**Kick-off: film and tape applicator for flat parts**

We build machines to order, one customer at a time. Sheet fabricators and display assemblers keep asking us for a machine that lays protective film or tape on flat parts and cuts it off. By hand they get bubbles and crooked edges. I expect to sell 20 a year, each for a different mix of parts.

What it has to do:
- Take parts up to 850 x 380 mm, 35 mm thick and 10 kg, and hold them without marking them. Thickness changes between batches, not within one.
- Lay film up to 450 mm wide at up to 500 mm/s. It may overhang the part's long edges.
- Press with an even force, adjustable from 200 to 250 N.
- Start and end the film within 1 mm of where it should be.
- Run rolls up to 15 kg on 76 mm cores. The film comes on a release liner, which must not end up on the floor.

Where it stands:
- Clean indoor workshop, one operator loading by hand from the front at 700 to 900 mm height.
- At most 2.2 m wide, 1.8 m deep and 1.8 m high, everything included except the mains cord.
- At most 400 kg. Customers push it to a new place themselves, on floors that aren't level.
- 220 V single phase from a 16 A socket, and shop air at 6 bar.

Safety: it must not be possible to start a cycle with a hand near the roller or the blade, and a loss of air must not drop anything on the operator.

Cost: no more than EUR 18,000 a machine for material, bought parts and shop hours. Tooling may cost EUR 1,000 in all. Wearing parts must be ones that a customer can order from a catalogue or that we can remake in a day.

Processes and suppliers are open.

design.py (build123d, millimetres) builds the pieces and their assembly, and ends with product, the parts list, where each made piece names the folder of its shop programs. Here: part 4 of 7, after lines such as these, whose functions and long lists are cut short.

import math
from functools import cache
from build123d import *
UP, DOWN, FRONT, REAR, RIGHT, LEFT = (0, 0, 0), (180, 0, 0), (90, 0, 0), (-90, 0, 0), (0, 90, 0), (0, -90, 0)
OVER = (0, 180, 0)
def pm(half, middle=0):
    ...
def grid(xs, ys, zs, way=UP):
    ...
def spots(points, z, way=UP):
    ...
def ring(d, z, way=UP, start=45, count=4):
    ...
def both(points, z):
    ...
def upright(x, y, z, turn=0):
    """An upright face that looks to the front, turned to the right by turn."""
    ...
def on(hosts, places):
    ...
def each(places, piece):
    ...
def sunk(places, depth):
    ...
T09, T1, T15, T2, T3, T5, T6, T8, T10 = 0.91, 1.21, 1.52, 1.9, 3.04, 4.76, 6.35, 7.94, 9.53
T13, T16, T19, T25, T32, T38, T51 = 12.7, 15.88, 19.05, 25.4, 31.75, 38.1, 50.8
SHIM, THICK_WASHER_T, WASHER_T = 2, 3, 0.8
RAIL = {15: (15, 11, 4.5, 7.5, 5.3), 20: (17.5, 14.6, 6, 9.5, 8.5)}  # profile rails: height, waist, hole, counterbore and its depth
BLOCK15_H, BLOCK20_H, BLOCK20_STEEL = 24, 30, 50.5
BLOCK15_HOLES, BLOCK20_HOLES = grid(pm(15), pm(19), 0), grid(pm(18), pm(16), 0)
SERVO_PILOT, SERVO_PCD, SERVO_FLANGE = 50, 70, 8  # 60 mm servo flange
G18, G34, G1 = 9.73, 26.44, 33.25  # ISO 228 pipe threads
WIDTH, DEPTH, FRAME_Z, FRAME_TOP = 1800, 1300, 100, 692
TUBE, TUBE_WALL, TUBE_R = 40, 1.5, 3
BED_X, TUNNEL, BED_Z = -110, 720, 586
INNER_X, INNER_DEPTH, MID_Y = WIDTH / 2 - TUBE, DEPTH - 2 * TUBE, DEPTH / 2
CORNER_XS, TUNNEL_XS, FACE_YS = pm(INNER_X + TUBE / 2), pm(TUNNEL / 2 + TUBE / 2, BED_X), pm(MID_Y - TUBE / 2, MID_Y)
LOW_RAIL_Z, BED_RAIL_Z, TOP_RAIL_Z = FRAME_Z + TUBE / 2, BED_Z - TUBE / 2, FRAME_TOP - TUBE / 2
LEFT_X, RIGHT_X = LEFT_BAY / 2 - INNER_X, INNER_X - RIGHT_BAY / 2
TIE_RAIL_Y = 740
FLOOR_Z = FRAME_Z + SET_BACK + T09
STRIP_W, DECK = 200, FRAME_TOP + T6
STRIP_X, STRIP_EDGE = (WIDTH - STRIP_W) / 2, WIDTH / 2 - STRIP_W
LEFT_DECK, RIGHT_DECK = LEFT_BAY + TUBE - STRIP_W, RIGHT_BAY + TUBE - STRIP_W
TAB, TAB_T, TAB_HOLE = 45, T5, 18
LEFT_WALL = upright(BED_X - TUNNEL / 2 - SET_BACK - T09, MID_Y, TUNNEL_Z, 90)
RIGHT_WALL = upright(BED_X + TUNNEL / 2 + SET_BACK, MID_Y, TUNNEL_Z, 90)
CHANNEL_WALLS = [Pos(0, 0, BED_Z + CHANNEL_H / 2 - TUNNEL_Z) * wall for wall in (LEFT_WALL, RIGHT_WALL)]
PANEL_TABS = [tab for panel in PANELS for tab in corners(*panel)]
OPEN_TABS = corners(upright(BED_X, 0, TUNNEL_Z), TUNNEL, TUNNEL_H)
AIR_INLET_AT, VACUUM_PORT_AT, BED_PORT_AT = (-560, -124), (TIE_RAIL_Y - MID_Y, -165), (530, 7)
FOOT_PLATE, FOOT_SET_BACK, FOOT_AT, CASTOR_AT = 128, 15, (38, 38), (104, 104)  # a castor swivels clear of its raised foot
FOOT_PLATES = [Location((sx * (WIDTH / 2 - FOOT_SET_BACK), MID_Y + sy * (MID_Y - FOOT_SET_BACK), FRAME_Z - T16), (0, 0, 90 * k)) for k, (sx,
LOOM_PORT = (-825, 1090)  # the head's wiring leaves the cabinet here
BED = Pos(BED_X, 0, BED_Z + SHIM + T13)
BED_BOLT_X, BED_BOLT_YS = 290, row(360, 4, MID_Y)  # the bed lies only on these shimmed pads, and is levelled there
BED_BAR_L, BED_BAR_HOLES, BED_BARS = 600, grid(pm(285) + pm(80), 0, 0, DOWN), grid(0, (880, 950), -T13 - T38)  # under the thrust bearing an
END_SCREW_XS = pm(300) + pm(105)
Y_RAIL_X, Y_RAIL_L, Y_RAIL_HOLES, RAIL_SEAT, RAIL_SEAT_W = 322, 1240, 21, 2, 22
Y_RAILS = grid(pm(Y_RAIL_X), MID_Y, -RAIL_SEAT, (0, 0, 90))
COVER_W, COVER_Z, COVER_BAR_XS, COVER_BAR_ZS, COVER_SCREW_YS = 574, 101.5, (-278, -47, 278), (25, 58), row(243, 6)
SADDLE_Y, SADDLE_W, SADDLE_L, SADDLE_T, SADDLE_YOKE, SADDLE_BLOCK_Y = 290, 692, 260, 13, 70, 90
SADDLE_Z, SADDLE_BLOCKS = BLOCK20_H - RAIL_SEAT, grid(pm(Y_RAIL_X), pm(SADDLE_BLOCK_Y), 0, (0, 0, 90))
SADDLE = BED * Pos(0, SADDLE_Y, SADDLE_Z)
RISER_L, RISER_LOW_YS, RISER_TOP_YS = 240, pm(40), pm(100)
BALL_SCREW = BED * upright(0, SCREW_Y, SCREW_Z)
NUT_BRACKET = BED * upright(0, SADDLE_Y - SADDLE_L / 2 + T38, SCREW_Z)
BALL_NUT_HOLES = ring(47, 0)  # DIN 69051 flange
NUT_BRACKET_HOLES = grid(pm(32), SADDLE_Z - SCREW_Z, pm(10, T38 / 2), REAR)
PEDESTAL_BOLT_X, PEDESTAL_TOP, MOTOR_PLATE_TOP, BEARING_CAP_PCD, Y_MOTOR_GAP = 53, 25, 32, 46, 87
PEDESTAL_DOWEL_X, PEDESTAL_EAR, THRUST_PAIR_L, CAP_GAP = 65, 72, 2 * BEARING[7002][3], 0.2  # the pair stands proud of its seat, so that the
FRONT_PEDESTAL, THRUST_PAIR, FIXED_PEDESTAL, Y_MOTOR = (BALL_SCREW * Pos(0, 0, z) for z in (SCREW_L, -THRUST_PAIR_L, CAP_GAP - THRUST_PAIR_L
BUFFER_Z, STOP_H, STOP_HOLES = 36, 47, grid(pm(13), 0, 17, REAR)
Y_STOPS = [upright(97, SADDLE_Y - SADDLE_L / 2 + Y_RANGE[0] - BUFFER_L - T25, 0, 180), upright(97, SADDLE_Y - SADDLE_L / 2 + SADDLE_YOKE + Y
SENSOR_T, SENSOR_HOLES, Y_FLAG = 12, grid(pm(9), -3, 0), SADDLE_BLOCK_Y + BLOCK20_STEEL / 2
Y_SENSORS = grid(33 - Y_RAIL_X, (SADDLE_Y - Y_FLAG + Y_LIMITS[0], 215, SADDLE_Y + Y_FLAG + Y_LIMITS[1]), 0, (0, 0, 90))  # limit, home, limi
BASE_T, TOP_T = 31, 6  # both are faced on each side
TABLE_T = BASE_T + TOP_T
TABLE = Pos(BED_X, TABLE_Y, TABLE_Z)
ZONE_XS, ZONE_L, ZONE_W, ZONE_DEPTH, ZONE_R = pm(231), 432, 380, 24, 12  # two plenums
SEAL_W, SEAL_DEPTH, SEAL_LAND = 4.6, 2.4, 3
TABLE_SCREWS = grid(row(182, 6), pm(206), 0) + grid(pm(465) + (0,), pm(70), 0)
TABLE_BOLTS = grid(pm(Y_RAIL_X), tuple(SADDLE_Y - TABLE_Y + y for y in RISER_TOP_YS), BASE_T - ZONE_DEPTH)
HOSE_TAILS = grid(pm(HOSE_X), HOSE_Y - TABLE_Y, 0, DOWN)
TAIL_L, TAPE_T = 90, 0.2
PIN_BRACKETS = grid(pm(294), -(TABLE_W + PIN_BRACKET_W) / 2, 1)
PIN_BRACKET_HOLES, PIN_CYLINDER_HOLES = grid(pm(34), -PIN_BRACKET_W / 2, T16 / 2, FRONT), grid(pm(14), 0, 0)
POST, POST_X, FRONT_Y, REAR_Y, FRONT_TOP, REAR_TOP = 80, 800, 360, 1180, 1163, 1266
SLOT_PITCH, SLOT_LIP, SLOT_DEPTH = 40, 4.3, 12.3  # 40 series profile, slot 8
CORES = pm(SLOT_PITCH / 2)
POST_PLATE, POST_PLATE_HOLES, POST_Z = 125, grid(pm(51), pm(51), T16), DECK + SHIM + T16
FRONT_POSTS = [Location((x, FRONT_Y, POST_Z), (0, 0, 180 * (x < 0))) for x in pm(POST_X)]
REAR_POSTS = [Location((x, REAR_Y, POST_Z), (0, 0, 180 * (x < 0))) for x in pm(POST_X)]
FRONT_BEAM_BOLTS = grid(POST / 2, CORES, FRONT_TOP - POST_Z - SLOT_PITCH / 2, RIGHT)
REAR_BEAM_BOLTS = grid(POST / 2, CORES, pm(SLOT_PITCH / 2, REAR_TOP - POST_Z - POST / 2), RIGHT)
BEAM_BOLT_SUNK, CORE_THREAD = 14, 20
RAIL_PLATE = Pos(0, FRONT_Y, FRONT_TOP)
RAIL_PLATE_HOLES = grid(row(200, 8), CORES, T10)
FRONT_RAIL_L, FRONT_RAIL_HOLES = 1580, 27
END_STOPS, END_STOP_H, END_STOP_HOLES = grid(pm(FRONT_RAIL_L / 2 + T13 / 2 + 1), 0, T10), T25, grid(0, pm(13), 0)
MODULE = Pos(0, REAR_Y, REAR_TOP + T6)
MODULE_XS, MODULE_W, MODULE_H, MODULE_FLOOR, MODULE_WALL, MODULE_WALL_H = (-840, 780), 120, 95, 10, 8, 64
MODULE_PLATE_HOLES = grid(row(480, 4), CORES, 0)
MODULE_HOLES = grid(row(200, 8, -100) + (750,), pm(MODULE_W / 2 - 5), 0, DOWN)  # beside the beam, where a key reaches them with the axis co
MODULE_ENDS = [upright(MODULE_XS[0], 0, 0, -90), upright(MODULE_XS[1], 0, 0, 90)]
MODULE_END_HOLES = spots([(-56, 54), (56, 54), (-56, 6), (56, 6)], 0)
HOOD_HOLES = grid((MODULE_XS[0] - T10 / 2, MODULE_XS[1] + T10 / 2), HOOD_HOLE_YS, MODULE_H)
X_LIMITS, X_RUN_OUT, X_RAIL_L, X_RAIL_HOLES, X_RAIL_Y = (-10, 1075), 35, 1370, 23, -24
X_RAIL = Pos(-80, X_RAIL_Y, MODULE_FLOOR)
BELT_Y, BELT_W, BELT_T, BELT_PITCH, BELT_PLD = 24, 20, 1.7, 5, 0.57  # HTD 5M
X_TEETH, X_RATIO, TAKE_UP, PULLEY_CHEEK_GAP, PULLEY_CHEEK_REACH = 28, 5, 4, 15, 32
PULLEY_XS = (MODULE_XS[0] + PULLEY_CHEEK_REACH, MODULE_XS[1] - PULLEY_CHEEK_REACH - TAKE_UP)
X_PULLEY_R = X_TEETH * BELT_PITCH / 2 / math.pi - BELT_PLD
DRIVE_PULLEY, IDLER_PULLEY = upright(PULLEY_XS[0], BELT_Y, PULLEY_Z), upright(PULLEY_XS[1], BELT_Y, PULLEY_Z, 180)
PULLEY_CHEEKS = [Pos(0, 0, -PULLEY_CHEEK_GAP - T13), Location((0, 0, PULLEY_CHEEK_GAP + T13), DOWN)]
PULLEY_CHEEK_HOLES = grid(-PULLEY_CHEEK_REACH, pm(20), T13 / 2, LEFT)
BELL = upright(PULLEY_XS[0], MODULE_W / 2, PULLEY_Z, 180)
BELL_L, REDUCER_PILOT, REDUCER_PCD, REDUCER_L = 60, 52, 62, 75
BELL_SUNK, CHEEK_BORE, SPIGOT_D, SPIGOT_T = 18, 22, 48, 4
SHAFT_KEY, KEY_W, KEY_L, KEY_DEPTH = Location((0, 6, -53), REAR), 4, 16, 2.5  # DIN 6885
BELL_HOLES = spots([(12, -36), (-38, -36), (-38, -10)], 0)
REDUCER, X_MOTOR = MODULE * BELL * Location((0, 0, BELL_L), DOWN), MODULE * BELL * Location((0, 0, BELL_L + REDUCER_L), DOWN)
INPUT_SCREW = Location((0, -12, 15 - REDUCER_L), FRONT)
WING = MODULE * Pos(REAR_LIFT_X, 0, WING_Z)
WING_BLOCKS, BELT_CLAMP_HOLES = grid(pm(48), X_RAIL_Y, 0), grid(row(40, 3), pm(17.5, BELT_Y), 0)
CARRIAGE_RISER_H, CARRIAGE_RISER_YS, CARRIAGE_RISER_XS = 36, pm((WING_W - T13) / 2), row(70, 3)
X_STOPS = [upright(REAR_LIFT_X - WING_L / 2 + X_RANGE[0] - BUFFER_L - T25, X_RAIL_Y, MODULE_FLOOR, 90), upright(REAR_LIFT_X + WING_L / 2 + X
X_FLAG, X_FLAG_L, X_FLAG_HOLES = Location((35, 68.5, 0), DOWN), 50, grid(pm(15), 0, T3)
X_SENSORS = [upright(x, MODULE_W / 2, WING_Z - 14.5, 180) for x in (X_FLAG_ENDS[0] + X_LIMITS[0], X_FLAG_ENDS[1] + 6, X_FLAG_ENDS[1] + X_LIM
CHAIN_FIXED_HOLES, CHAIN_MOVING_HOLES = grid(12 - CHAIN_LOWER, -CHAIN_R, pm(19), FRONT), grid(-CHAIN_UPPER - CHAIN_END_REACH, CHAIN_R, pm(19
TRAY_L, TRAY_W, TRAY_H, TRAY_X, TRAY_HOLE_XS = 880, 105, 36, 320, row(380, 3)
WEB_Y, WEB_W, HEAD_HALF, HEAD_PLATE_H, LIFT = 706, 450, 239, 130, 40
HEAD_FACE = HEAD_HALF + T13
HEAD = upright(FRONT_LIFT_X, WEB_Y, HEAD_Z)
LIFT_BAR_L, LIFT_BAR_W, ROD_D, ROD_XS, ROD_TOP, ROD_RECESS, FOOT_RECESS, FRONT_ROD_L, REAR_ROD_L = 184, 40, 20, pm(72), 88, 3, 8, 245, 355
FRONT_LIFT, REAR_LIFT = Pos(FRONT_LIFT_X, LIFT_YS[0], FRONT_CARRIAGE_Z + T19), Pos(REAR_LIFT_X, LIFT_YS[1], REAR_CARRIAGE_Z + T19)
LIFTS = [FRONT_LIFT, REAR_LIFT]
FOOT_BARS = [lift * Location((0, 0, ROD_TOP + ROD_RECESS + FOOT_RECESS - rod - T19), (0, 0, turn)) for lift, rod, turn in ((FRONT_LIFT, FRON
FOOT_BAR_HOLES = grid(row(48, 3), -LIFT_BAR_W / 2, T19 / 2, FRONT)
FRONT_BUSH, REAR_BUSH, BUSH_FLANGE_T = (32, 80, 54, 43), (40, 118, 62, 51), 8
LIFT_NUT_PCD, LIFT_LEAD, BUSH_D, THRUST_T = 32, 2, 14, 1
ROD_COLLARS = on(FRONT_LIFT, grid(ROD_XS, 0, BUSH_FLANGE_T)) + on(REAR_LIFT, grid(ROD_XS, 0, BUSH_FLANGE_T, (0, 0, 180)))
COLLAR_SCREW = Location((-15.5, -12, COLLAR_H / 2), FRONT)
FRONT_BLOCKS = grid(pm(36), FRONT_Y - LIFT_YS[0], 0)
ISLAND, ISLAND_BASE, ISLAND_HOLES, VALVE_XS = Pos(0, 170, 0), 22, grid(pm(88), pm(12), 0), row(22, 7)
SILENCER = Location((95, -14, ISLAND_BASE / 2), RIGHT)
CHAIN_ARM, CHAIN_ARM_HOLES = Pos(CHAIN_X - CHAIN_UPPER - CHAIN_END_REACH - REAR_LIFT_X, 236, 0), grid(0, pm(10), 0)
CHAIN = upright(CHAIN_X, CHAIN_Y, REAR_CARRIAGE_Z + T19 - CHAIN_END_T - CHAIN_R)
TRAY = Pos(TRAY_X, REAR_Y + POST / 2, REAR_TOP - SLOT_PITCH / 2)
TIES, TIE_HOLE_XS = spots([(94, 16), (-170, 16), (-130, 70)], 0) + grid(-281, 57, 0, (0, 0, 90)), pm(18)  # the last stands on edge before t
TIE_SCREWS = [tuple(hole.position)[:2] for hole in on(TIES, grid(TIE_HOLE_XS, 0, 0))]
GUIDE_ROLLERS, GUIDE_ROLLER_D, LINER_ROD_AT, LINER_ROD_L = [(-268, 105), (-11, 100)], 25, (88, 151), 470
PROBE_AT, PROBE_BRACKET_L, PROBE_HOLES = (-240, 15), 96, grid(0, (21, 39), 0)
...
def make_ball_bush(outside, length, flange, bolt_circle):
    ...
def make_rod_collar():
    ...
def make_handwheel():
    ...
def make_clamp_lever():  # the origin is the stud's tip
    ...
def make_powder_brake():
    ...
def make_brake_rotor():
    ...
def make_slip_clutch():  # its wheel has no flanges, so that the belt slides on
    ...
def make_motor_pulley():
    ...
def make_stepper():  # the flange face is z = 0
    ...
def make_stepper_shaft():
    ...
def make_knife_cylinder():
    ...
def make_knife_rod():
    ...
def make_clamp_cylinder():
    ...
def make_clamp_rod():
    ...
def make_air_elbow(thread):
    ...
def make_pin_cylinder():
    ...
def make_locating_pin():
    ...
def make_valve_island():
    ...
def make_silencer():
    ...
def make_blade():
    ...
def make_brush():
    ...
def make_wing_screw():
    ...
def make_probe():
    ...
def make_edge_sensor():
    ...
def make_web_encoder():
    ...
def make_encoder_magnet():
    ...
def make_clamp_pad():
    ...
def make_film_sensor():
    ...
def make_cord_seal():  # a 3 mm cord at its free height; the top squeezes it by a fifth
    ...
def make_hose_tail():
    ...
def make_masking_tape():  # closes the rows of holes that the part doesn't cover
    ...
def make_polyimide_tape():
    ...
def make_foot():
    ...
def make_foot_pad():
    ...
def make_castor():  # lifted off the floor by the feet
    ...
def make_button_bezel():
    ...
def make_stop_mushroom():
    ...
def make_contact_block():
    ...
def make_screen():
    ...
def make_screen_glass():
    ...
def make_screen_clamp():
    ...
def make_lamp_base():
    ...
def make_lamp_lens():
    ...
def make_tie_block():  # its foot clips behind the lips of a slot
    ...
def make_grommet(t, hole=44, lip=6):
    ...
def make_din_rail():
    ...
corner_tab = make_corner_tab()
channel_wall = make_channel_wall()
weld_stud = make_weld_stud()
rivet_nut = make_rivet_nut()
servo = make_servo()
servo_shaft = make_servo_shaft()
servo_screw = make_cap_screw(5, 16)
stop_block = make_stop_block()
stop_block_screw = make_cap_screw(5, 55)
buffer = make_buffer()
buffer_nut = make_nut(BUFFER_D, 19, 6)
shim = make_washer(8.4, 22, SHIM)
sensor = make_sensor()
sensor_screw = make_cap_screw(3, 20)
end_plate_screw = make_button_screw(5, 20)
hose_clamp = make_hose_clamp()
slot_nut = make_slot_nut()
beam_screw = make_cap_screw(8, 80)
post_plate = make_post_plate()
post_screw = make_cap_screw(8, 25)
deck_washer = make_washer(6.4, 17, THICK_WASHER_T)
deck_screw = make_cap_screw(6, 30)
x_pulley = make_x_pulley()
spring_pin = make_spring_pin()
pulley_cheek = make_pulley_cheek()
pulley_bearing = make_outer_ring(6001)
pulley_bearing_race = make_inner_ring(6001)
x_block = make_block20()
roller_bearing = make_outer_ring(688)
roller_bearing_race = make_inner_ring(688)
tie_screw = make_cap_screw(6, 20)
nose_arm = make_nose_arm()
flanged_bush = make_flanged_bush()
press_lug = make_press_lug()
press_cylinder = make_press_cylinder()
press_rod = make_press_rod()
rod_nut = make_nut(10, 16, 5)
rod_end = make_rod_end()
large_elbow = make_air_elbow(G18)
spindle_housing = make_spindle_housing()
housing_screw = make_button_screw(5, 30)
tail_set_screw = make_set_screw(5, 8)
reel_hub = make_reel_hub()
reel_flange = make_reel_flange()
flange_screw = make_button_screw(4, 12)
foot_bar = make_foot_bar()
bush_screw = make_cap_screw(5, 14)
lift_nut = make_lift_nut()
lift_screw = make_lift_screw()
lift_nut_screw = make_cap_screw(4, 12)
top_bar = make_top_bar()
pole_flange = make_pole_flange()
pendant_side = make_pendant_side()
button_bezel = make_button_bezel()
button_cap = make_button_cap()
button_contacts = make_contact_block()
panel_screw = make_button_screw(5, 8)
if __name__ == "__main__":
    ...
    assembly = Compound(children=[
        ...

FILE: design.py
        *each(grid(TUNNEL_XS[1], TUBE, (LOW_RAIL_Z, BED_RAIL_Z), REAR) + grid(CORNER_XS, TUBE, LOW_RAIL_Z, REAR) + grid(CORNER_XS + TUNNEL_XS + pm(STRIP_EDGE + TUBE / 2), TUBE, TOP_RAIL_Z, REAR), make_depth_rail()),  # Depth rail
        Location((BED_X - TUNNEL / 2, TIE_RAIL_Y, LOW_RAIL_Z), RIGHT) * make_tie_rail(),  # Tie rail-1
        *each(FOOT_PLATES, make_foot_plate()),  # Foot plate
        *each(grid(BED_X - TUNNEL / 2, BED_BOLT_YS, BED_Z - T13) + grid(BED_X + TUNNEL / 2, BED_BOLT_YS, BED_Z - T13, (0, 0, 180)), make_bed_pad()),  # Bed pad
        *each(PANEL_TABS + OPEN_TABS, corner_tab),  # Corner tab
        Pos(LEFT_X, MID_Y, FLOOR_Z - T09) * make_left_floor(),  # Left floor-1
        RIGHT_FLOOR * make_right_floor(),  # Right floor-1
        *each([RIGHT_FLOOR * Pos(0, BLOWER_AT[1] + y, T09) for y in BLOWER_FOOT_XS], make_blower_bearer()),  # Blower bearer
        LEFT_WALL * make_left_wall(),  # Left wall-1
        RIGHT_WALL * make_right_wall(),  # Right wall-1
        CHANNEL_WALLS[0] * channel_wall,  # Channel wall-1
        CHANNEL_WALLS[1] * channel_wall,  # Channel wall-2
        Pos(LEFT_DECK / 2 - STRIP_EDGE, MID_Y, FRAME_TOP) * make_left_deck(),  # Left deck-1
        Pos(STRIP_EDGE - RIGHT_DECK / 2, MID_Y, FRAME_TOP) * make_right_deck(),  # Right deck-1
        Pos(-STRIP_X, MID_Y, FRAME_TOP) * make_left_strip(),  # Left strip-1
        Pos(STRIP_X, MID_Y, FRAME_TOP) * make_right_strip(),  # Right strip-1
        *each(EARTH_STUDS, weld_stud),  # Weld stud
        *each(sunk(on(BACKPLATE, BACKPLATE_HOLES), T15), rivet_nut),  # Rivet nut
        *each(on(grid(PIPE_CLIP_XS, TIE_RAIL_Y, FRAME_Z + TUBE), PIPE_CLIP_HOLES), rivet_nut),  # Rivet nut
        *each(on(FOOT_PLATES, grid(*FOOT_AT, T16 - FRAME_Z)), make_foot()),  # Foot
        *each(on(FOOT_PLATES, grid(*FOOT_AT, T16 - FRAME_Z)), make_foot_pad()),  # Foot pad
        *each(on(FOOT_PLATES, grid(*FOOT_AT, 0, DOWN)), make_nut(16, 24, 14.8)),  # Foot nut
        *each(on(FOOT_PLATES, grid(*CASTOR_AT, 0, (0, 0, 45))), make_castor()),  # Castor
        # Y axis
        BED * Pos(0, MID_Y, -T13) * make_bed_plate(),  # Bed plate-1
        *each(on(BED, BED_BARS), make_bed_bar()),  # Bed bar
        *each(on(on(BED, BED_BARS), BED_BAR_HOLES), make_cap_screw(6, 50)),  # Bed bar screw
        *each(on(BED, Y_RAILS), make_rail(20, Y_RAIL_L, Y_RAIL_HOLES)),  # Y rail
        *each(sunk(on(on(BED, Y_RAILS), rail_holes(Y_RAIL_HOLES)), RAIL[20][4] - RAIL[20][0]), make_cap_screw(5, 16)),  # Y rail screw
        *each(sunk(on(SADDLE, SADDLE_BLOCKS), BLOCK20_H), make_block20()),  # Y block
        BALL_SCREW * make_ball_screw(),  # Ball screw-1
        NUT_BRACKET * Pos(0, 0, T38) * make_ball_nut(),  # Ball nut-1
        NUT_BRACKET * make_nut_bracket(),  # Nut bracket-1
        *each(on(NUT_BRACKET, sunk(BALL_NUT_HOLES, -T38 - 10)), make_cap_screw(6, 20)),  # Ball nut screw
        FIXED_PEDESTAL * Location((0, 0, T25), OVER) * make_fixed_pedestal(),  # Fixed pedestal-1
        *each(on(THRUST_PAIR, grid(0, 0, (THRUST_PAIR_L / 2, 0))), make_outer_ring(7002)),  # Thrust bearing
        *each(on(THRUST_PAIR, grid(0, 0, (THRUST_PAIR_L / 2, 0))), make_inner_ring(7002)),  # Thrust bearing race
        THRUST_PAIR * Pos(0, 0, -T5) * make_bearing_cap(),  # Bearing cap-1
        *each(on(THRUST_PAIR, ring(BEARING_CAP_PCD, -T5, DOWN)), make_cap_screw(4, 12)),  # Bearing cap screw
        THRUST_PAIR * Rot(*DOWN) * make_lock_nut(),  # Lock nut-1
        FRONT_PEDESTAL * Location((0, 0, T19), OVER) * make_front_pedestal(),  # Front pedestal-1
        FRONT_PEDESTAL * make_outer_ring(6002),  # Screw bearing-1
        FRONT_PEDESTAL * make_inner_ring(6002),  # Screw bearing race-1
        Y_MOTOR * Pos(0, 0, 33) * make_coupling(),  # Coupling-1
        *each(on(FRONT_PEDESTAL, pedestal_bolts(PEDESTAL_TOP, T19)) + on(FIXED_PEDESTAL, pedestal_bolts(PEDESTAL_TOP, T25)), make_cap_screw(6, 40)),  # Pedestal screw
        Y_MOTOR * Location((0, 0, T13), OVER) * make_motor_plate(),  # Motor plate-1
        Y_MOTOR * servo,  # Servo-1
        Y_MOTOR * servo_shaft,  # Servo shaft-1
        *each(on(Y_MOTOR, ring(SERVO_PCD, -SERVO_FLANGE, DOWN)), servo_screw),  # Servo screw
        *each(on(Y_MOTOR, pedestal_bolts(MOTOR_PLATE_TOP, T13)), make_cap_screw(6, 50)),  # Motor plate screw
        *each(sunk(on(BED, bed_dowels()), 10), make_dowel(5, 20)),  # Bed dowel
        *each(on(BED, Y_STOPS), stop_block),  # Stop block
        *each(sunk(on(on(BED, Y_STOPS), STOP_HOLES), -STOP_H), stop_block_screw),  # Stop block screw
        *each(on(on(BED, Y_STOPS), grid(0, BUFFER_Z, T25)), buffer),  # Buffer
        *each(on(on(BED, Y_STOPS), grid(0, BUFFER_Z, 0, DOWN)), buffer_nut),  # Buffer nut
        *each(on(BED, Y_SENSORS), sensor),  # Sensor
        *each(sunk(on(on(BED, Y_SENSORS), SENSOR_HOLES), -SENSOR_T), sensor_screw),  # Sensor screw
        *each(on(BED, grid(pm(BED_BOLT_X), BED_BOLT_YS, -T13 - SHIM)), shim),  # Shim
        *each(on(BED, grid(pm(BED_BOLT_X), BED_BOLT_YS, 0)), make_cap_screw(8, 25)),  # Bed screw
        SADDLE * make_saddle(),  # Saddle-1
        *each([SADDLE * upright(x - T16 / 2, 0, SADDLE_T, 90) for x in pm(Y_RAIL_X)], make_table_riser()),  # Table riser
        *each(on(SADDLE, grid(pm(Y_RAIL_X), RISER_LOW_YS, 0, DOWN)), make_cap_screw(6, 25)),  # Riser screw
        *each(sunk(on(on(SADDLE, SADDLE_BLOCKS), BLOCK20_HOLES), -SADDLE_T), make_cap_screw(5, 18)),  # Saddle screw
        *each(sunk(on(NUT_BRACKET, NUT_BRACKET_HOLES), -SADDLE_T), make_cap_screw(6, 25)),  # Nut bracket screw
        *each(on(CHANNEL_WALLS, [Pos(*BED_PORT_AT)]) + [RIGHT_WALL * Pos(*VACUUM_PORT_AT)], make_grommet(T09)),  # Wall grommet
        BED * upright(0, T10, 0) * make_front_end_plate(),  # Front end plate-1
        *each([BED * upright(x - T10 / 2, MID_Y, 0, 90) for x in COVER_BAR_XS], make_cover_bar()),  # Cover bar
        BED * upright(0, DEPTH, 0) * make_rear_end_plate(),  # Rear end plate-1
        *each(on(BED, grid(COVER_BAR_XS, 0, COVER_BAR_ZS, FRONT) + grid(COVER_BAR_XS, DEPTH, COVER_BAR_ZS, REAR)), end_plate_screw),  # End plate screw
        *each(on(BED, [upright(0, T10 + T16, -T13 / 2), upright(0, DEPTH - T10, -T13 / 2)]), make_bed_packer()),  # Bed packer
        *each(on(BED, grid(END_SCREW_XS, 0, -T13 / 2, FRONT) + grid(END_SCREW_XS, DEPTH, -T13 / 2, REAR)), make_button_screw(5, 35)),  # Packer screw
        BED * Pos(0, MID_Y, COVER_Z) * make_bed_cover(),  # Bed cover-1
        *each(on(BED * Pos(0, MID_Y), grid(COVER_BAR_XS, COVER_SCREW_YS, COVER_Z + T09)), make_button_screw(4, 10)),  # Cover screw
        # Vacuum table
        TABLE * make_table_base(),  # Table base-1
        *each(on(TABLE, HOSE_TAILS), make_hose_tail()),  # Hose tail
        *each(sunk(on(TABLE, HOSE_TAILS), -TAIL_L), hose_clamp),  # Hose clamp
        *each(on(TABLE, PIN_BRACKETS), make_pin_bracket()),  # Pin bracket
        *each(sunk(on(on(TABLE, PIN_BRACKETS), PIN_BRACKET_HOLES), 5), make_cap_screw(5, 25)),  # Pin bracket screw
        *each(on(TABLE, PIN_BRACKETS), make_pin_cylinder()),  # Pin cylinder
        *each(on(TABLE, PIN_BRACKETS), make_locating_pin()),  # Locating pin
        *each(sunk(on(on(TABLE, PIN_BRACKETS), PIN_CYLINDER_HOLES), -T16), make_cap_screw(4, 25)),  # Pin cylinder screw
        *each(on(TABLE, TABLE_BOLTS), make_washer(6.7, 11, 1)),  # Bonded seal
        *each(sunk(on(TABLE, TABLE_BOLTS), -1), make_cap_screw(6, 20)),  # Table screw
        *each(on(TABLE, grid(ZONE_XS, 0, BASE_T - SEAL_DEPTH)), make_cord_seal()),  # Cord seal
        TABLE * Pos(0, 0, BASE_T) * make_table_top(),  # Table top-1
        *each(sunk(on(TABLE, TABLE_SCREWS), -TABLE_T), make_countersunk_screw(5, 16)),  # Table top screw
        TABLE * Pos(0, 0, TABLE_T) * make_masking_tape(),  # Masking tape-1
        TABLE * Pos(0, 0, TABLE_T) * make_polyimide_tape(),  # Polyimide tape-1
        # Bridges
        Location((0, FRONT_Y, FRONT_TOP - SLOT_PITCH / 2), RIGHT) * make_front_beam(),  # Front beam-1
        *each(sunk(on(RAIL_PLATE, RAIL_PLATE_HOLES), T10), slot_nut),  # Slot nut
        *each(FRONT_POSTS, make_front_post()),  # Front post
        *each(sunk(on(FRONT_POSTS, FRONT_BEAM_BOLTS), BEAM_BOLT_SUNK), beam_screw),  # Beam screw
        *each(sunk(FRONT_POSTS, T16), post_plate),  # Post plate
        *each(on(FRONT_POSTS, grid(CORES, CORES, 8.5 - T16, DOWN)), post_screw),  # Post screw
        RAIL_PLATE * make_rail_plate(),  # Rail plate-1
        *each(on(RAIL_PLATE, RAIL_PLATE_HOLES), make_countersunk_screw(6, 20)),  # Slot screw
        *each(sunk(on(FRONT_POSTS, POST_PLATE_HOLES), 2 * T16 + SHIM), shim),  # Shim
        *each(sunk(on(FRONT_POSTS, POST_PLATE_HOLES), T16), deck_washer),  # Deck washer
        *each(sunk(on(FRONT_POSTS, POST_PLATE_HOLES), T16 - THICK_WASHER_T), deck_screw),  # Deck screw
        RAIL_PLATE * Pos(0, 0, T10) * make_rail(15, FRONT_RAIL_L, FRONT_RAIL_HOLES),  # Front rail-1
        *each(sunk(on(RAIL_PLATE, rail_holes(FRONT_RAIL_HOLES)), RAIL[15][4] - RAIL[15][0] - T10), make_cap_screw(4, 16)),  # Front rail screw
        *each(sunk(on(FRONT_LIFT, FRONT_BLOCKS), T19 + BLOCK15_H), make_block15()),  # Front block
        *each(sunk(on(FRONT_LIFT, FRONT_BLOCKS), T19 + BLOCK15_H), make_block15_caps()),  # Front block caps
        *each(on(RAIL_PLATE, END_STOPS), make_end_stop()),  # End stop
        *each(sunk(on(on(RAIL_PLATE, END_STOPS), END_STOP_HOLES), -END_STOP_H), make_cap_screw(5, 35)),  # End stop screw
        Location((0, REAR_Y, REAR_TOP - POST / 2), RIGHT) * make_rear_beam(),  # Rear beam-1
        *each(sunk(on(MODULE, MODULE_PLATE_HOLES), T6) + on(TRAY, grid(TRAY_HOLE_XS, 0, 0, REAR)), slot_nut),  # Slot nut
        *each(REAR_POSTS, make_rear_post()),  # Rear post
        *each(sunk(on(REAR_POSTS, REAR_BEAM_BOLTS), BEAM_BOLT_SUNK), beam_screw),  # Beam screw
        *each(sunk(REAR_POSTS, T16), post_plate),  # Post plate
        *each(on(REAR_POSTS, grid(CORES, CORES, 8.5 - T16, DOWN)), post_screw),  # Post screw
        *each(sunk(on(REAR_POSTS, POST_PLATE_HOLES), 2 * T16 + SHIM), shim),  # Shim
        *each(sunk(on(REAR_POSTS, POST_PLATE_HOLES), T16), deck_washer),  # Deck washer
        *each(sunk(on(REAR_POSTS, POST_PLATE_HOLES), T16 - THICK_WASHER_T), deck_screw),  # Deck screw
        # X module
        MODULE * make_module_plate(),  # Module plate-1
        *each(on(MODULE, MODULE_PLATE_HOLES), make_countersunk_screw(6, 16)),  # Module plate screw
        MODULE * make_module_base(),  # Module base-1
        *each(sunk(on(MODULE, MODULE_HOLES), -T6), make_cap_screw(5, 14)),  # Module screw
        MODULE * DRIVE_PULLEY * make_drive_shaft(),  # Drive shaft-1
        MODULE * DRIVE_PULLEY * x_pulley,  # X pulley-1
        MODULE * DRIVE_PULLEY * Rot(*REAR) * spring_pin,  # Spring pin-1
        MODULE * DRIVE_PULLEY * PULLEY_CHEEKS[0] * pulley_cheek,  # Pulley cheek-1
        MODULE * DRIVE_PULLEY * PULLEY_CHEEKS[0] * Pos(0, 0, T13 - 8) * pulley_bearing,  # Pulley bearing-1
        MODULE * DRIVE_PULLEY * PULLEY_CHEEKS[0] * Pos(0, 0, T13 - 8) * pulley_bearing_race,  # Pulley bearing race-1
        MODULE * DRIVE_PULLEY * PULLEY_CHEEKS[1] * pulley_cheek,  # Pulley cheek-2
        MODULE * DRIVE_PULLEY * PULLEY_CHEEKS[1] * Pos(0, 0, T13 - 8) * pulley_bearing,  # Pulley bearing-2
        MODULE * DRIVE_PULLEY * PULLEY_CHEEKS[1] * Pos(0, 0, T13 - 8) * pulley_bearing_race,  # Pulley bearing race-2
        MODULE * IDLER_PULLEY * make_idler_shaft(),  # Idler shaft-1
        MODULE * IDLER_PULLEY * x_pulley,  # X pulley-2
        MODULE * IDLER_PULLEY * Rot(*REAR) * spring_pin,  # Spring pin-2
        MODULE * IDLER_PULLEY * PULLEY_CHEEKS[0] * pulley_cheek,  # Pulley cheek-3
        MODULE * IDLER_PULLEY * PULLEY_CHEEKS[0] * Pos(0, 0, T13 - 8) * pulley_bearing,  # Pulley bearing-3
        MODULE * IDLER_PULLEY * PULLEY_CHEEKS[0] * Pos(0, 0, T13 - 8) * pulley_bearing_race,  # Pulley bearing race-3
        MODULE * IDLER_PULLEY * PULLEY_CHEEKS[1] * pulley_cheek,  # Pulley cheek-4
        MODULE * IDLER_PULLEY * PULLEY_CHEEKS[1] * Pos(0, 0, T13 - 8) * pulley_bearing,  # Pulley bearing-4
        MODULE * IDLER_PULLEY * PULLEY_CHEEKS[1] * Pos(0, 0, T13 - 8) * pulley_bearing_race,  # Pulley bearing race-4
        MODULE * DRIVE_PULLEY * make_belt(PULLEY_XS[1] - PULLEY_XS[0], X_PULLEY_R, X_PULLEY_R, BELT_W),  # X belt-1
        MODULE * MODULE_ENDS[0] * make_drive_end(),  # Drive end-1
        MODULE * MODULE_ENDS[1] * make_idler_end(),  # Idler end-1
        *each(sunk(on(on(MODULE, MODULE_ENDS), MODULE_END_HOLES), -T10), make_cap_screw(4, 20)),  # Module end screw
        *each(sunk(on(on(MODULE * DRIVE_PULLEY, PULLEY_CHEEKS), PULLEY_CHEEK_HOLES), -T10), make_cap_screw(5, 25)),  # Pulley cheek screw
        *each(sunk(on(on(MODULE * IDLER_PULLEY, PULLEY_CHEEKS), PULLEY_CHEEK_HOLES), -T10 - TAKE_UP), make_cap_screw(5, 25)),  # Tension screw
        MODULE * X_RAIL * make_rail(20, X_RAIL_L, X_RAIL_HOLES),  # X rail-1
        *each(sunk(on(MODULE * X_RAIL, rail_holes(X_RAIL_HOLES)), RAIL[20][4] - RAIL[20][0]), make_cap_screw(5, 16)),  # X rail screw
        WING * WING_BLOCKS[0] * Pos(0, 0, -T25 - BLOCK20_H) * x_block,  # X block-1
        WING * WING_BLOCKS[1] * Pos(0, 0, -T25 - BLOCK20_H) * x_block,  # X block-2
        *each(on(MODULE, X_STOPS), stop_block),  # Stop block
        *each(sunk(on(on(MODULE, X_STOPS), STOP_HOLES), -STOP_H), stop_block_screw),  # Stop block screw
        *each(on(on(MODULE, X_STOPS), grid(0, BUFFER_Z, T25)), buffer),  # Buffer
        *each(on(on(MODULE, X_STOPS), grid(0, BUFFER_Z, 0, DOWN)), buffer_nut),  # Buffer nut
        MODULE * BELL * Rot(*DOWN) * make_bell_spigot(),  # Bell spigot-1
        MODULE * DRIVE_PULLEY * SHAFT_KEY * Location((0, 0, -KEY_DEPTH), (0, 0, 90)) * make_shaft_key(),  # Shaft key-1
        REDUCER * Pos(0, 0, BELL_L / 2) * make_keyed_coupling(),  # Keyed coupling-1
        MODULE * BELL * make_coupling_bell(),  # Coupling bell-1
        REDUCER * make_reducer(),  # Reducer-1
        REDUCER * make_reducer_output(),  # Reducer output-1
        REDUCER * make_reducer_input(),  # Reducer input-1
        *each(on(MODULE * BELL, ring(REDUCER_PCD, BELL_SUNK, DOWN)), make_cap_screw(5, 50)),  # Reducer screw
        X_MOTOR * servo,  # Servo-2
        X_MOTOR * servo_shaft,  # Servo shaft-2
        *each(on(X_MOTOR, ring(SERVO_PCD, -SERVO_FLANGE, DOWN)), servo_screw),  # Servo screw
        REDUCER * INPUT_SCREW * make_set_screw(5, 5),  # Input set screw-1
        *each(sunk(on(MODULE * BELL, BELL_HOLES), -BELL_L), make_cap_screw(5, 70)),  # Bell screw
        *each(on(MODULE, X_SENSORS), sensor),  # Sensor
        *each(sunk(on(on(MODULE, X_SENSORS), SENSOR_HOLES), -SENSOR_T), sensor_screw),  # Sensor screw
        WING * Pos(0, BELT_Y, 0) * make_belt_clamp(),  # Belt clamp-1
        WING * Pos(0, X_RAIL_Y, -T25) * make_slider(),  # Slider-1
        WING * make_wing_plate(),  # Wing plate-1
        WING * X_FLAG * make_sensor_flag(),  # Sensor flag-1
        *each(on(WING * X_FLAG, X_FLAG_HOLES), make_countersunk_screw(4, 10)),  # Flag screw
        *each(sunk(on(on(WING, WING_BLOCKS), BLOCK20_HOLES), -T10), make_cap_screw(5, 40)),  # Slider screw
        *each(sunk(on(WING, BELT_CLAMP_HOLES), -T10), make_cap_screw(4, 20)),  # Belt clamp screw
        MODULE * Pos(0, 0, MODULE_H) * make_module_hood(),  # Module hood-1
        *each(on(MODULE, HOOD_HOLES), make_button_screw(4, 10)),  # Hood screw
        *each(on(WING, grid(0, CARRIAGE_RISER_YS, T10)), make_carriage_riser()),  # Carriage riser
        # Head
        HEAD * Pos(0, 0, -HEAD_FACE) * make_rear_head_plate(),  # Rear head plate-1
        *each(on(HEAD, spots(GUIDE_ROLLERS, -HEAD_HALF - 5)), roller_bearing),  # Roller bearing
        *each(on(HEAD, spots(GUIDE_ROLLERS, -HEAD_HALF - 5)), roller_bearing_race),  # Roller bearing race
        *each(on(HEAD, TIES), make_head_tie()),  # Head tie
        *each(on(HEAD, spots(TIE_SCREWS, 6.5 - HEAD_FACE, DOWN)), tie_screw),  # Tie screw
        *each(on(HEAD, spots(GUIDE_ROLLERS, 0)), make_guide_roller()),  # Guide roller
        HEAD * Pos(0, 0, HEAD_HALF) * make_front_head_plate(),  # Front head plate-1
        *each(on(HEAD, spots(GUIDE_ROLLERS, HEAD_HALF + 5, DOWN)), roller_bearing),  # Roller bearing
        *each(on(HEAD, spots(GUIDE_ROLLERS, HEAD_HALF + 5, DOWN)), roller_bearing_race),  # Roller bearing race
        *each(on(HEAD, spots(TIE_SCREWS, HEAD_FACE - 6.5)), tie_screw),  # Tie screw
        # Applying unit
        UNIT * Pos(0, 0, -UNIT_FACE) * make_rear_cheek(),  # Rear cheek-1
        *each(on(UNIT, spots(UNIT_ROLLERS, -UNIT_HALF - 5)), roller_bearing),  # Roller bearing
        *each(on(UNIT, spots(UNIT_ROLLERS, -UNIT_HALF - 5)), roller_bearing_race),  # Roller bearing race
        UNIT * make_anvil(),  # Anvil-1
        UNIT * LID * make_anvil_lid(),  # Anvil lid-1
        *each(sunk(on(UNIT * LID, LID_HOLES), -T5), make_button_screw(4, 12)),  # Lid screw
        UNIT * LID * EDGE_SENSOR * make_edge_sensor(),  # Edge sensor-1
        UNIT * LID * EDGE_SENSOR * make_nut(6, 10, 3.2),  # Sensor nut-1
        UNIT * LID * SHOE_PORT * make_air_elbow(G18),  # Vacuum elbow-1

        UNIT * Pos(*PEEL_AT) * make_peel_plate(),  # Peel plate-1
        UNIT * GUIDE_BAR * make_guide_bar(),  # Guide bar-1
        *each(on(UNIT, spots(UNIT_ROLLERS, 0)), make_unit_roller()),  # Unit roller
        UNIT * Pos(*BRUSH_AT) * make_brush(),  # Brush-1
        UNIT * Pos(0, 0, UNIT_HALF) * make_front_cheek(),  # Front cheek-1
        *each(on(UNIT, spots(UNIT_ROLLERS, UNIT_HALF + 5, DOWN)), roller_bearing),  # Roller bearing
        *each(on(UNIT, spots(UNIT_ROLLERS, UNIT_HALF + 5, DOWN)), roller_bearing_race),  # Roller bearing race
        *each(on(UNIT, both(ANVIL_SCREWS, UNIT_FACE)), make_countersunk_screw(4, 20)),  # Anvil screw
        *each(on(UNIT * Pos(*PEEL_AT), both(PEEL_HOLES, UNIT_FACE)), make_cap_screw(4, 20)),  # Peel plate screw
        *each(on(UNIT * GUIDE_BAR, both(GUIDE_BAR_HOLES, UNIT_FACE)), make_cap_screw(5, 20)),  # Guide bar screw
        *each(on(UNIT, both([BRUSH_AT], UNIT_FACE)), make_wing_screw()),  # Wing screw
        UNIT * GUIDE_BAR * Location((0, -T13 / 2, 0), FRONT) * make_liner_guide(),  # Liner guide-1
        *each(on(UNIT * GUIDE_BAR, grid(0, -T13 / 2 - T1, GUIDE_SHEET_ZS, FRONT)), make_button_screw(4, 10)),  # Liner guide screw
        NOSE * make_press_core(),  # Press core-1
        NOSE * make_press_sleeve(),  # Press sleeve-1
        NOSE * Location((0, 0, UNIT_FACE + T8), DOWN) * nose_arm,  # Nose arm-1
        NOSE * Location((0, 0, UNIT_FACE + T8), DOWN) * Pos(0, 0, T8 - 5) * roller_bearing,  # Roller bearing-9
        NOSE * Location((0, 0, UNIT_FACE + T8), DOWN) * Pos(0, 0, T8 - 5) * roller_bearing_race,  # Roller bearing race-9
        NOSE * Pos(0, 0, -UNIT_FACE - T8) * nose_arm,  # Nose arm-2
        NOSE * Pos(0, 0, -UNIT_FACE - T8) * Pos(0, 0, T8 - 5) * roller_bearing,  # Roller bearing-10
        NOSE * Pos(0, 0, -UNIT_FACE - T8) * Pos(0, 0, T8 - 5) * roller_bearing_race,  # Roller bearing race-10
        *each(sunk(on(NOSE, both(NOSE_DOWELS, UNIT_FACE + T8)), 16), make_dowel(4, 16)),  # Nose dowel
        *each(on(NOSE, both(NOSE_SCREWS, UNIT_FACE + T8)), make_cap_screw(4, 16)),  # Nose screw
        *each(on(UNIT, both([UNIT_PIVOT], UNIT_FACE)), flanged_bush),  # Flanged bush
        *each(on(UNIT, grid(*LUG_PIN, UNIT_FACE)), press_lug),  # Press lug
        *each(on(UNIT, grid(*LUG_PIN, -UNIT_FACE - LUG_T)), press_lug),  # Press lug
        *each(on(UNIT, both(LUG_SCREWS, UNIT_FACE + LUG_T)), make_cap_screw(6, 30)),  # Lug screw
        CLAMP_BAR * make_clamp_bar(),  # Clamp bar-1
        CLAMP_BAR * make_clamp_pad(),  # Clamp pad-1
        *each(on(UNIT, both([CLAMP_AT], UNIT_FACE)), make_clamp_cylinder()),  # Clamp cylinder
        *each(on(UNIT, both([CLAMP_AT], UNIT_FACE)), make_clamp_rod()),  # Clamp rod
        *each(sunk(on(on(UNIT, both([CLAMP_AT], UNIT_FACE)), CLAMP_CYLINDER_HOLES), 4.5 - CLAMP_CYLINDER[2]), make_cap_screw(4, 30)),  # Clamp cylinder screw
        *each(on(CLAMP_BAR, CLAMP_BAR_HOLES), make_cap_screw(4, 16)),  # Clamp bar screw
        *each(on(UNIT, both([KNIFE_AT], UNIT_FACE)), make_knife_cylinder()),  # Knife cylinder
        *each(on(UNIT, both([KNIFE_AT], UNIT_FACE)), make_knife_rod()),  # Knife rod
        *each(sunk(on(on(UNIT, both([KNIFE_AT], UNIT_FACE)), KNIFE_CYLINDER_HOLES), 5 - KNIFE_CYLINDER[2]), make_cap_screw(5, 40)),  # Knife cylinder screw
        KNIFE_BAR * make_knife_bar(),  # Knife bar-1
        UNIT * Location((BLADE_X - BLADE_T, BLADE_TIP, 0), RIGHT) * make_blade(),  # Blade-1
        *each(on(KNIFE_BAR, grid(BLADE_HOLE_XS, BLADE_HOLE_Y - KNIFE_BAR_Y, -BLADE_T, DOWN)), make_button_screw(4, 10)),  # Blade screw
        *each(on(KNIFE_BAR, KNIFE_BAR_HOLES), make_cap_screw(4, 20)),  # Knife bar screw
        *each(on(on(UNIT, both([KNIFE_AT], UNIT_FACE)), KNIFE_PORTS) + on(on(UNIT, both([CLAMP_AT], UNIT_FACE)), CLAMP_PORTS), make_air_elbow(5)),  # Small elbow
        # Press cylinders and sensors
        *each(on(HEAD, both([PIVOT_AT], -HEAD_HALF)), make_shoulder_screw(10, 12)),  # Pivot screw
        HEAD * Pos(*PROBE_AT, HEAD_FACE) * make_probe_bracket(),  # Probe bracket-1
        HEAD * Pos(*PROBE_AT, HEAD_FACE) * PROBE_SEAT * make_probe(),  # Probe-1
        HEAD * Pos(*FILM_SENSOR_AT, HEAD_FACE) * make_film_sensor(),  # Film sensor-1
        *each(sunk(on(HEAD * Pos(*PROBE_AT, HEAD_FACE), PROBE_HOLES), -T10) + sunk(on(HEAD * Pos(*FILM_SENSOR_AT, HEAD_FACE), FILM_SENSOR_HOLES), -12), make_cap_screw(5, 20)),  # Bracket screw
        HEAD * Pos(*GUIDE_ROLLERS[0], HEAD_HALF + JOURNAL_L) * make_encoder_magnet(),  # Encoder magnet-1
        HEAD * Pos(*GUIDE_ROLLERS[0], HEAD_FACE) * make_web_encoder(),  # Web encoder-1
        *each(on(HEAD * Pos(*GUIDE_ROLLERS[0], HEAD_FACE + ENCODER_T), ENCODER_HOLES), make_cap_screw(3, 16)),  # Encoder screw
        *each(on(HEAD, both([PRESS_PIVOT_AT], HEAD_FACE)), make_press_spacer()),  # Press spacer
        PRESSES[0] * press_cylinder,  # Press cylinder-1
        PRESSES[0] * press_rod,  # Press rod-1
        PRESSES[0] * Location((48, 0, 0), LEFT) * rod_nut,  # Rod nut-1
        PRESSES[0] * rod_end,  # Rod end-1
        *each(on(on(PRESSES[0], PRESS_PORTS), [Rot(0, 0, -90)]), large_elbow),  # Large elbow
        PRESSES[1] * press_cylinder,  # Press cylinder-2
        PRESSES[1] * press_rod,  # Press rod-2
        PRESSES[1] * Location((48, 0, 0), LEFT) * rod_nut,  # Rod nut-2
        PRESSES[1] * rod_end,  # Rod end-2
        *each(on(on(PRESSES[1], PRESS_PORTS), [Rot(0, 0, -90)]), large_elbow),  # Large elbow
        *each(on(HEAD, both([PRESS_PIVOT_AT], HEAD_FACE)), make_shoulder_screw(8, 25)),  # Barrel pin
        *each(on(UNIT, both([LUG_PIN], UNIT_FACE + LUG_T)), make_shoulder_screw(10, 16)),  # Rod pin
        HEAD * Pos(*LINER_ROD_AT, -HEAD_HALF) * make_liner_rod(),  # Liner rod-1
        HEAD * Location((*LINER_ROD_AT, -HEAD_FACE), DOWN) * make_countersunk_screw(8, 30),  # Liner rod screw-1
        # Spindles
        UNWIND * spindle_housing,  # Spindle housing-1
        *each(sunk([UNWIND, REWIND], 12), make_outer_ring(6004)),  # Spindle bearing
        *each(sunk([UNWIND, REWIND], 12), make_inner_ring(6004)),  # Spindle bearing race
        *each(sunk([UNWIND, REWIND], HOUSING_L - 1), make_outer_ring(6003)),  # Tail bearing
        *each(sunk([UNWIND, REWIND], HOUSING_L - 1), make_inner_ring(6003)),  # Tail bearing race
        UNWIND * make_unwind_upright(),  # Unwind upright-1
        UNWIND * UPRIGHT_RIB * make_upright_rib(),  # Upright rib-1
        *each(on(UNWIND * UPRIGHT_RIB, UPRIGHT_RIB_HOLES), make_cap_screw(6, 65)),  # Rib screw
        *each(on(UNWIND, ring(HOUSING_PCD, T19)), housing_screw),  # Housing screw
        UNWIND * make_unwind_spindle(),  # Unwind spindle-1
        UNWIND * make_powder_brake(),  # Powder brake-1
        UNWIND * make_brake_rotor(),  # Brake rotor-1
        *each(on(UNWIND, ring(HOUSING_PCD, -HOUSING_L - BRAKE_L, DOWN)), make_cap_screw(5, 50)),  # Brake screw
        UNWIND * Location((0, TAIL_D / 2 + 8, TAIL_SCREW_Z), REAR) * tail_set_screw,  # Tail set screw-1
        REWIND * spindle_housing,  # Spindle housing-2
        REWIND * make_rewind_upright(),  # Rewind upright-1
        *each(on(REWIND, ring(HOUSING_PCD, T19)), housing_screw),  # Housing screw
        REWIND * make_rewind_spindle(),  # Rewind spindle-1
        ARM * Pos(0, 0, -T6) * make_motor_arm(),  # Motor arm-1
        *each(on(REWIND, ring(HOUSING_PCD, -HOUSING_L - T6, DOWN)), make_button_screw(5, 16)),  # Motor arm screw
        REWIND_MOTOR * make_stepper(),  # Feed motor-1
        REWIND_MOTOR * make_stepper_shaft(),  # Feed motor shaft-1
        *each(sunk(on(REWIND_MOTOR, STEPPER_HOLES), -T6), make_washer(4.3, 9, WASHER_T)),  # Feed motor washer
        *each(sunk(on(REWIND_MOTOR, STEPPER_HOLES), -T6 - WASHER_T), make_cap_screw(4, 14)),  # Feed motor screw
        REWIND_MOTOR * Pos(0, 0, REWIND_BELT_Z) * make_motor_pulley(),  # Motor pulley-1
        REWIND_MOTOR * Location((STEPPER_FLAT + 5, 0, REWIND_BELT_Z), RIGHT) * make_set_screw(4, 5),  # Motor set screw-1
        REWIND * make_slip_clutch(),  # Slip clutch-1
        ARM * Pos(0, 0, REWIND_BELT_Z) * make_belt(ARM_L, REWIND_PULLEY_R, MOTOR_PULLEY_R, REWIND_BELT_W),  # Rewind belt-1
        ARM * Pos(0, 0, -T6 - GUARD_H) * make_belt_guard(),  # Belt guard-1
        *each(sunk(on(ARM, GUARD_HOLES), -T6 - GUARD_H), make_cap_screw(4, 55)),  # Guard screw
        REWIND * Location((0, TAIL_D / 2 + 8, TAIL_SCREW_Z), REAR) * tail_set_screw,  # Tail set screw-2
        *each(sunk(on(UNWIND, UNWIND_FEET) + on(REWIND, REWIND_FEET), -T19 - T13), make_cap_screw(8, 30)),  # Upright screw
        REAR_HUB * reel_hub,  # Reel hub-1
        REAR_HUB * reel_flange,  # Reel flange-1
        *each(on(REAR_HUB, ring(HUB_PCD, DISC_T)), flange_screw),  # Flange screw
        FRONT_HUB * reel_hub,  # Reel hub-2
        FRONT_HUB * reel_flange,  # Reel flange-2
        *each(on(FRONT_HUB, ring(HUB_PCD, DISC_T)), flange_screw),  # Flange screw
        FRONT_HUB * Location((SPINDLE_D / 2, 0, HUB_SCREW_Z), RIGHT) * make_clamp_lever(),  # Clamp lever-1
        *each(on([REAR_HUB, FRONT_HUB], PLUNGERS), make_ball_plunger()),  # Ball plunger
        DRUM_HUB * make_drum_hub(),  # Drum hub-1
        DRUM_HUB * make_rewind_flange(),  # Rewind flange-1
        *each(on(DRUM_HUB, ring(HUB_PCD, DISC_T)), flange_screw),  # Flange screw
        *each(on([REAR_HUB, DRUM_HUB * Rot(0, 0, 90)], grid(SPINDLE_D / 2 + 10, 0, HUB_SCREW_Z, RIGHT)), make_set_screw(6, 10)),  # Hub set screw
        DRUM_HUB * Pos(0, 0, DISC_T) * make_rewind_drum(),  # Rewind drum-1
        DRUM_HUB * Pos(0, 0, DISC_T + DRUM_L) * make_drum_plug(),  # Drum plug-1
        DRUM_HUB * Pos(CLIP_R, 0, -DRUM_HUB_T) * make_liner_clip(),  # Liner clip-1
        # Lift slides and carriages
        FOOT_BARS[0] * foot_bar,  # Foot bar-1
        *each(on(FRONT_LIFT, grid(ROD_XS, 0, ROD_TOP + ROD_RECESS)), make_front_rod()),  # Front rod
        FOOT_BARS[1] * foot_bar,  # Foot bar-2
        *each(on(REAR_LIFT, grid(ROD_XS, 0, ROD_TOP + ROD_RECESS)), make_rear_rod()),  # Rear rod
        *each(on(FOOT_BARS, grid(ROD_XS, 0, 0, DOWN)), make_cap_screw(10, 30)),  # Rod foot screw
        *each(sunk(on(FOOT_BARS, FOOT_BAR_HOLES), 12), make_cap_screw(8, 40)),  # Foot bar screw
        FRONT_LIFT * Pos(0, 0, -T19) * make_front_carriage(),  # Front carriage-1
        *each(on(FRONT_LIFT, grid(ROD_XS, 0, 0)), make_ball_bush(*FRONT_BUSH)),  # Ball bush
        *each(on(on(FRONT_LIFT, grid(ROD_XS, 0, 0)), ring(FRONT_BUSH[3], 2.9)), bush_screw),  # Bush screw
        FRONT_LIFT * lift_nut,  # Lift nut-1
        FRONT_LIFT * lift_screw,  # Lift screw-1
        *each(on(FRONT_LIFT, ring(LIFT_NUT_PCD, 5, start=0, count=2)), lift_nut_screw),  # Lift nut screw
        REAR_LIFT * Pos(0, 0, -T19) * make_rear_carriage(),  # Rear carriage-1
        *each(on(REAR_LIFT, grid(ROD_XS, 0, 0)), make_ball_bush(*REAR_BUSH)),  # Long ball bush
        *each(on(on(REAR_LIFT, grid(ROD_XS, 0, 0)), ring(REAR_BUSH[3], 2.9)), bush_screw),  # Bush screw
        REAR_LIFT * lift_nut,  # Lift nut-2
        REAR_LIFT * lift_screw,  # Lift screw-2
        *each(on(REAR_LIFT, ring(LIFT_NUT_PCD, 5, start=0, count=2)), lift_nut_screw),  # Lift nut screw
        *each(ROD_COLLARS, make_rod_collar()),  # Rod collar
        *each(on(ROD_COLLARS, [COLLAR_SCREW]), make_cap_screw(6, 25)),  # Collar screw
        FRONT_LIFT * Location((0, 0, ROD_TOP + T19), DOWN) * top_bar,  # Top bar-1
        FRONT_LIFT * Location((0, 0, ROD_TOP), DOWN) * flanged_bush,  # Flanged bush-3
        REAR_LIFT * Location((0, 0, ROD_TOP + T19), DOWN) * top_bar,  # Top bar-2
        REAR_LIFT * Location((0, 0, ROD_TOP), DOWN) * flanged_bush,  # Flanged bush-4
        *each(on(LIFTS, grid(ROD_XS, 0, ROD_TOP + T19 - 8.5)), make_cap_screw(8, 20)),  # Rod screw
        *each(on(LIFTS, grid(0, 0, ROD_TOP + T19 + 0.2)), make_handwheel()),  # Handwheel
        *each(on(LIFTS, grid(0, -13, ROD_TOP + T19 + 6.2, FRONT)), make_set_screw(5, 8)),  # Handwheel set screw
        *each(sunk(on(on(FRONT_LIFT, FRONT_BLOCKS), BLOCK15_HOLES), 6), make_cap_screw(5, 20)),  # Front carriage screw
        *each(on(WING, grid(CARRIAGE_RISER_XS, CARRIAGE_RISER_YS, T10 + CARRIAGE_RISER_H + T19)), make_cap_screw(6, 65)),  # Rear carriage screw
        REAR_LIFT * ISLAND * make_valve_island(),  # Valve island-1
        REAR_LIFT * ISLAND * SILENCER * make_silencer(),  # Silencer-1
        *each(sunk(on(REAR_LIFT * ISLAND, ISLAND_HOLES), -ISLAND_BASE), make_cap_screw(4, 30)),  # Island screw
        # Cable chain and lamp
        TRAY * make_chain_tray(),  # Chain tray-1
        *each(on(TRAY, grid(TRAY_HOLE_XS, T2, 0, REAR)), make_button_screw(6, 12)),  # Tray screw
        CHAIN * make_cable_chain(),  # Cable chain-1
        *each(sunk(on(CHAIN, CHAIN_FIXED_HOLES), -T2), make_button_screw(4, 12)),  # Chain screw
        REAR_LIFT * CHAIN_ARM * make_chain_arm(),  # Chain arm-1
        *each(sunk(on(REAR_LIFT * CHAIN_ARM, CHAIN_ARM_HOLES), -T6), make_cap_screw(5, 16)),  # Chain arm screw
        CHAIN * make_chain_end(),  # Chain end-1
        *each(on(CHAIN, CHAIN_MOVING_HOLES), make_countersunk_screw(4, 10)),  # Chain end screw
        Pos(*LOOM_PORT, FRAME_TOP) * make_grommet(T6),  # Deck grommet-1
        *each(TIE_BLOCKS, make_tie_block()),  # Tie block
        LAMP * make_lamp_plate(),  # Lamp plate-1
        *each(on(LAMP, LAMP_PLATE_HOLES), make_cap_screw(8, 16)),  # Lamp plate screw
        LAMP * Pos(0, 0, T5) * make_lamp_base(),  # Lamp base-1
        LAMP * Pos(0, 0, T5) * make_lamp_lens(),  # Lamp lens-1
        *each(on(LAMP, ring(LAMP_PCD, 0, DOWN)), make_cap_screw(4, 16)),  # Lamp screw
        # Pendant
        Pos(*POLE_PORT, FRAME_TOP) * make_grommet(T6, 18, 3),  # Pole grommet-1
        POLE_FLANGES[0] * pole_flange,  # Pole flange-1
        *each(on(POLE_FLANGES[0], ring(POLE_PCD, POLE_FLANGE_T)), make_cap_screw(6, 18)),  # Pole flange screw
        Pos(*POLE_AT, DECK + POLE_SEAT) * make_pole(),  # Pole-1
        PENDANT * make_pendant_shell(),  # Pendant shell-1
        PENDANT * Pos(0, 0, T1) * make_pendant_floor(),  # Pendant floor-1
        PENDANT * upright(PENDANT_W / 2 - T1, 0, 0, 90) * pendant_side,  # Pendant side-1
        PENDANT * upright(-PENDANT_W / 2, 0, 0, 90) * pendant_side,  # Pendant side-2
        *each(PENDANT_TABS, corner_tab),  # Corner tab
        PENDANT * make_grommet(T1 + T3, PENDANT_PORT_D, 3),  # Pendant grommet-1
        POLE_FLANGES[1] * pole_flange,  # Pole flange-2
        *each(on(POLE_FLANGES[1], ring(POLE_PCD, POLE_FLANGE_T)), make_cap_screw(6, 25)),  # Pendant screw
        *each(on(PENDANT, ring(POLE_PCD, T1 + T3)), make_nylon_nut()),  # Pendant nut
        PENDANT * SCREEN * make_screen(),  # Screen-1
        PENDANT * SCREEN * make_screen_glass(),  # Screen glass-1
        *each(on(PENDANT * SCREEN, SCREEN_CLAMPS), make_screen_clamp()),  # Screen clamp
        *each(on(on(PENDANT * SCREEN, SCREEN_CLAMPS), grid(0, 0, -SCREEN_DEPTH - 3, DOWN)), make_cap_screw(4, 12)),  # Screen screw
        *each(on(PENDANT, PENDANT_BUTTONS[:1]), button_bezel),  # Button bezel
        *each(on(PENDANT, PENDANT_BUTTONS[:1]), button_cap),  # Button cap
        *each(sunk(on(PENDANT, PENDANT_BUTTONS[:1]), T1), button_contacts),  # Button contacts
        *each(on(PENDANT, PENDANT_BUTTONS[1:]), make_button_bezel()),  # Stop bezel
        *each(on(PENDANT, PENDANT_BUTTONS[1:]), make_stop_mushroom()),  # Stop mushroom
        *each(sunk(on(PENDANT, PENDANT_BUTTONS[1:]), T1), make_contact_block()),  # Stop contacts
        PENDANT * PENDANT_BACK * Pos(0, 0, -T1) * make_pendant_back(),  # Pendant back-1
        *each(on(PENDANT_TABS, grid(TAB_HOLE, TAB_HOLE, TAB_T + T1)), panel_screw),  # Panel screw
        *each(on(POLE_FLANGES, POLE_SET_SCREWS), make_set_screw(6, 8)),  # Pole set screw
        # Controls, air and vacuum
        BACKPLATE * Pos(0, 0, -T15) * make_backplate(),  # Backplate-1
        *each(on(BACKPLATE, GEAR_HOLES), rivet_nut),  # Rivet nut
        *each(on(BACKPLATE, DIN_RAILS), make_din_rail()),  # DIN rail
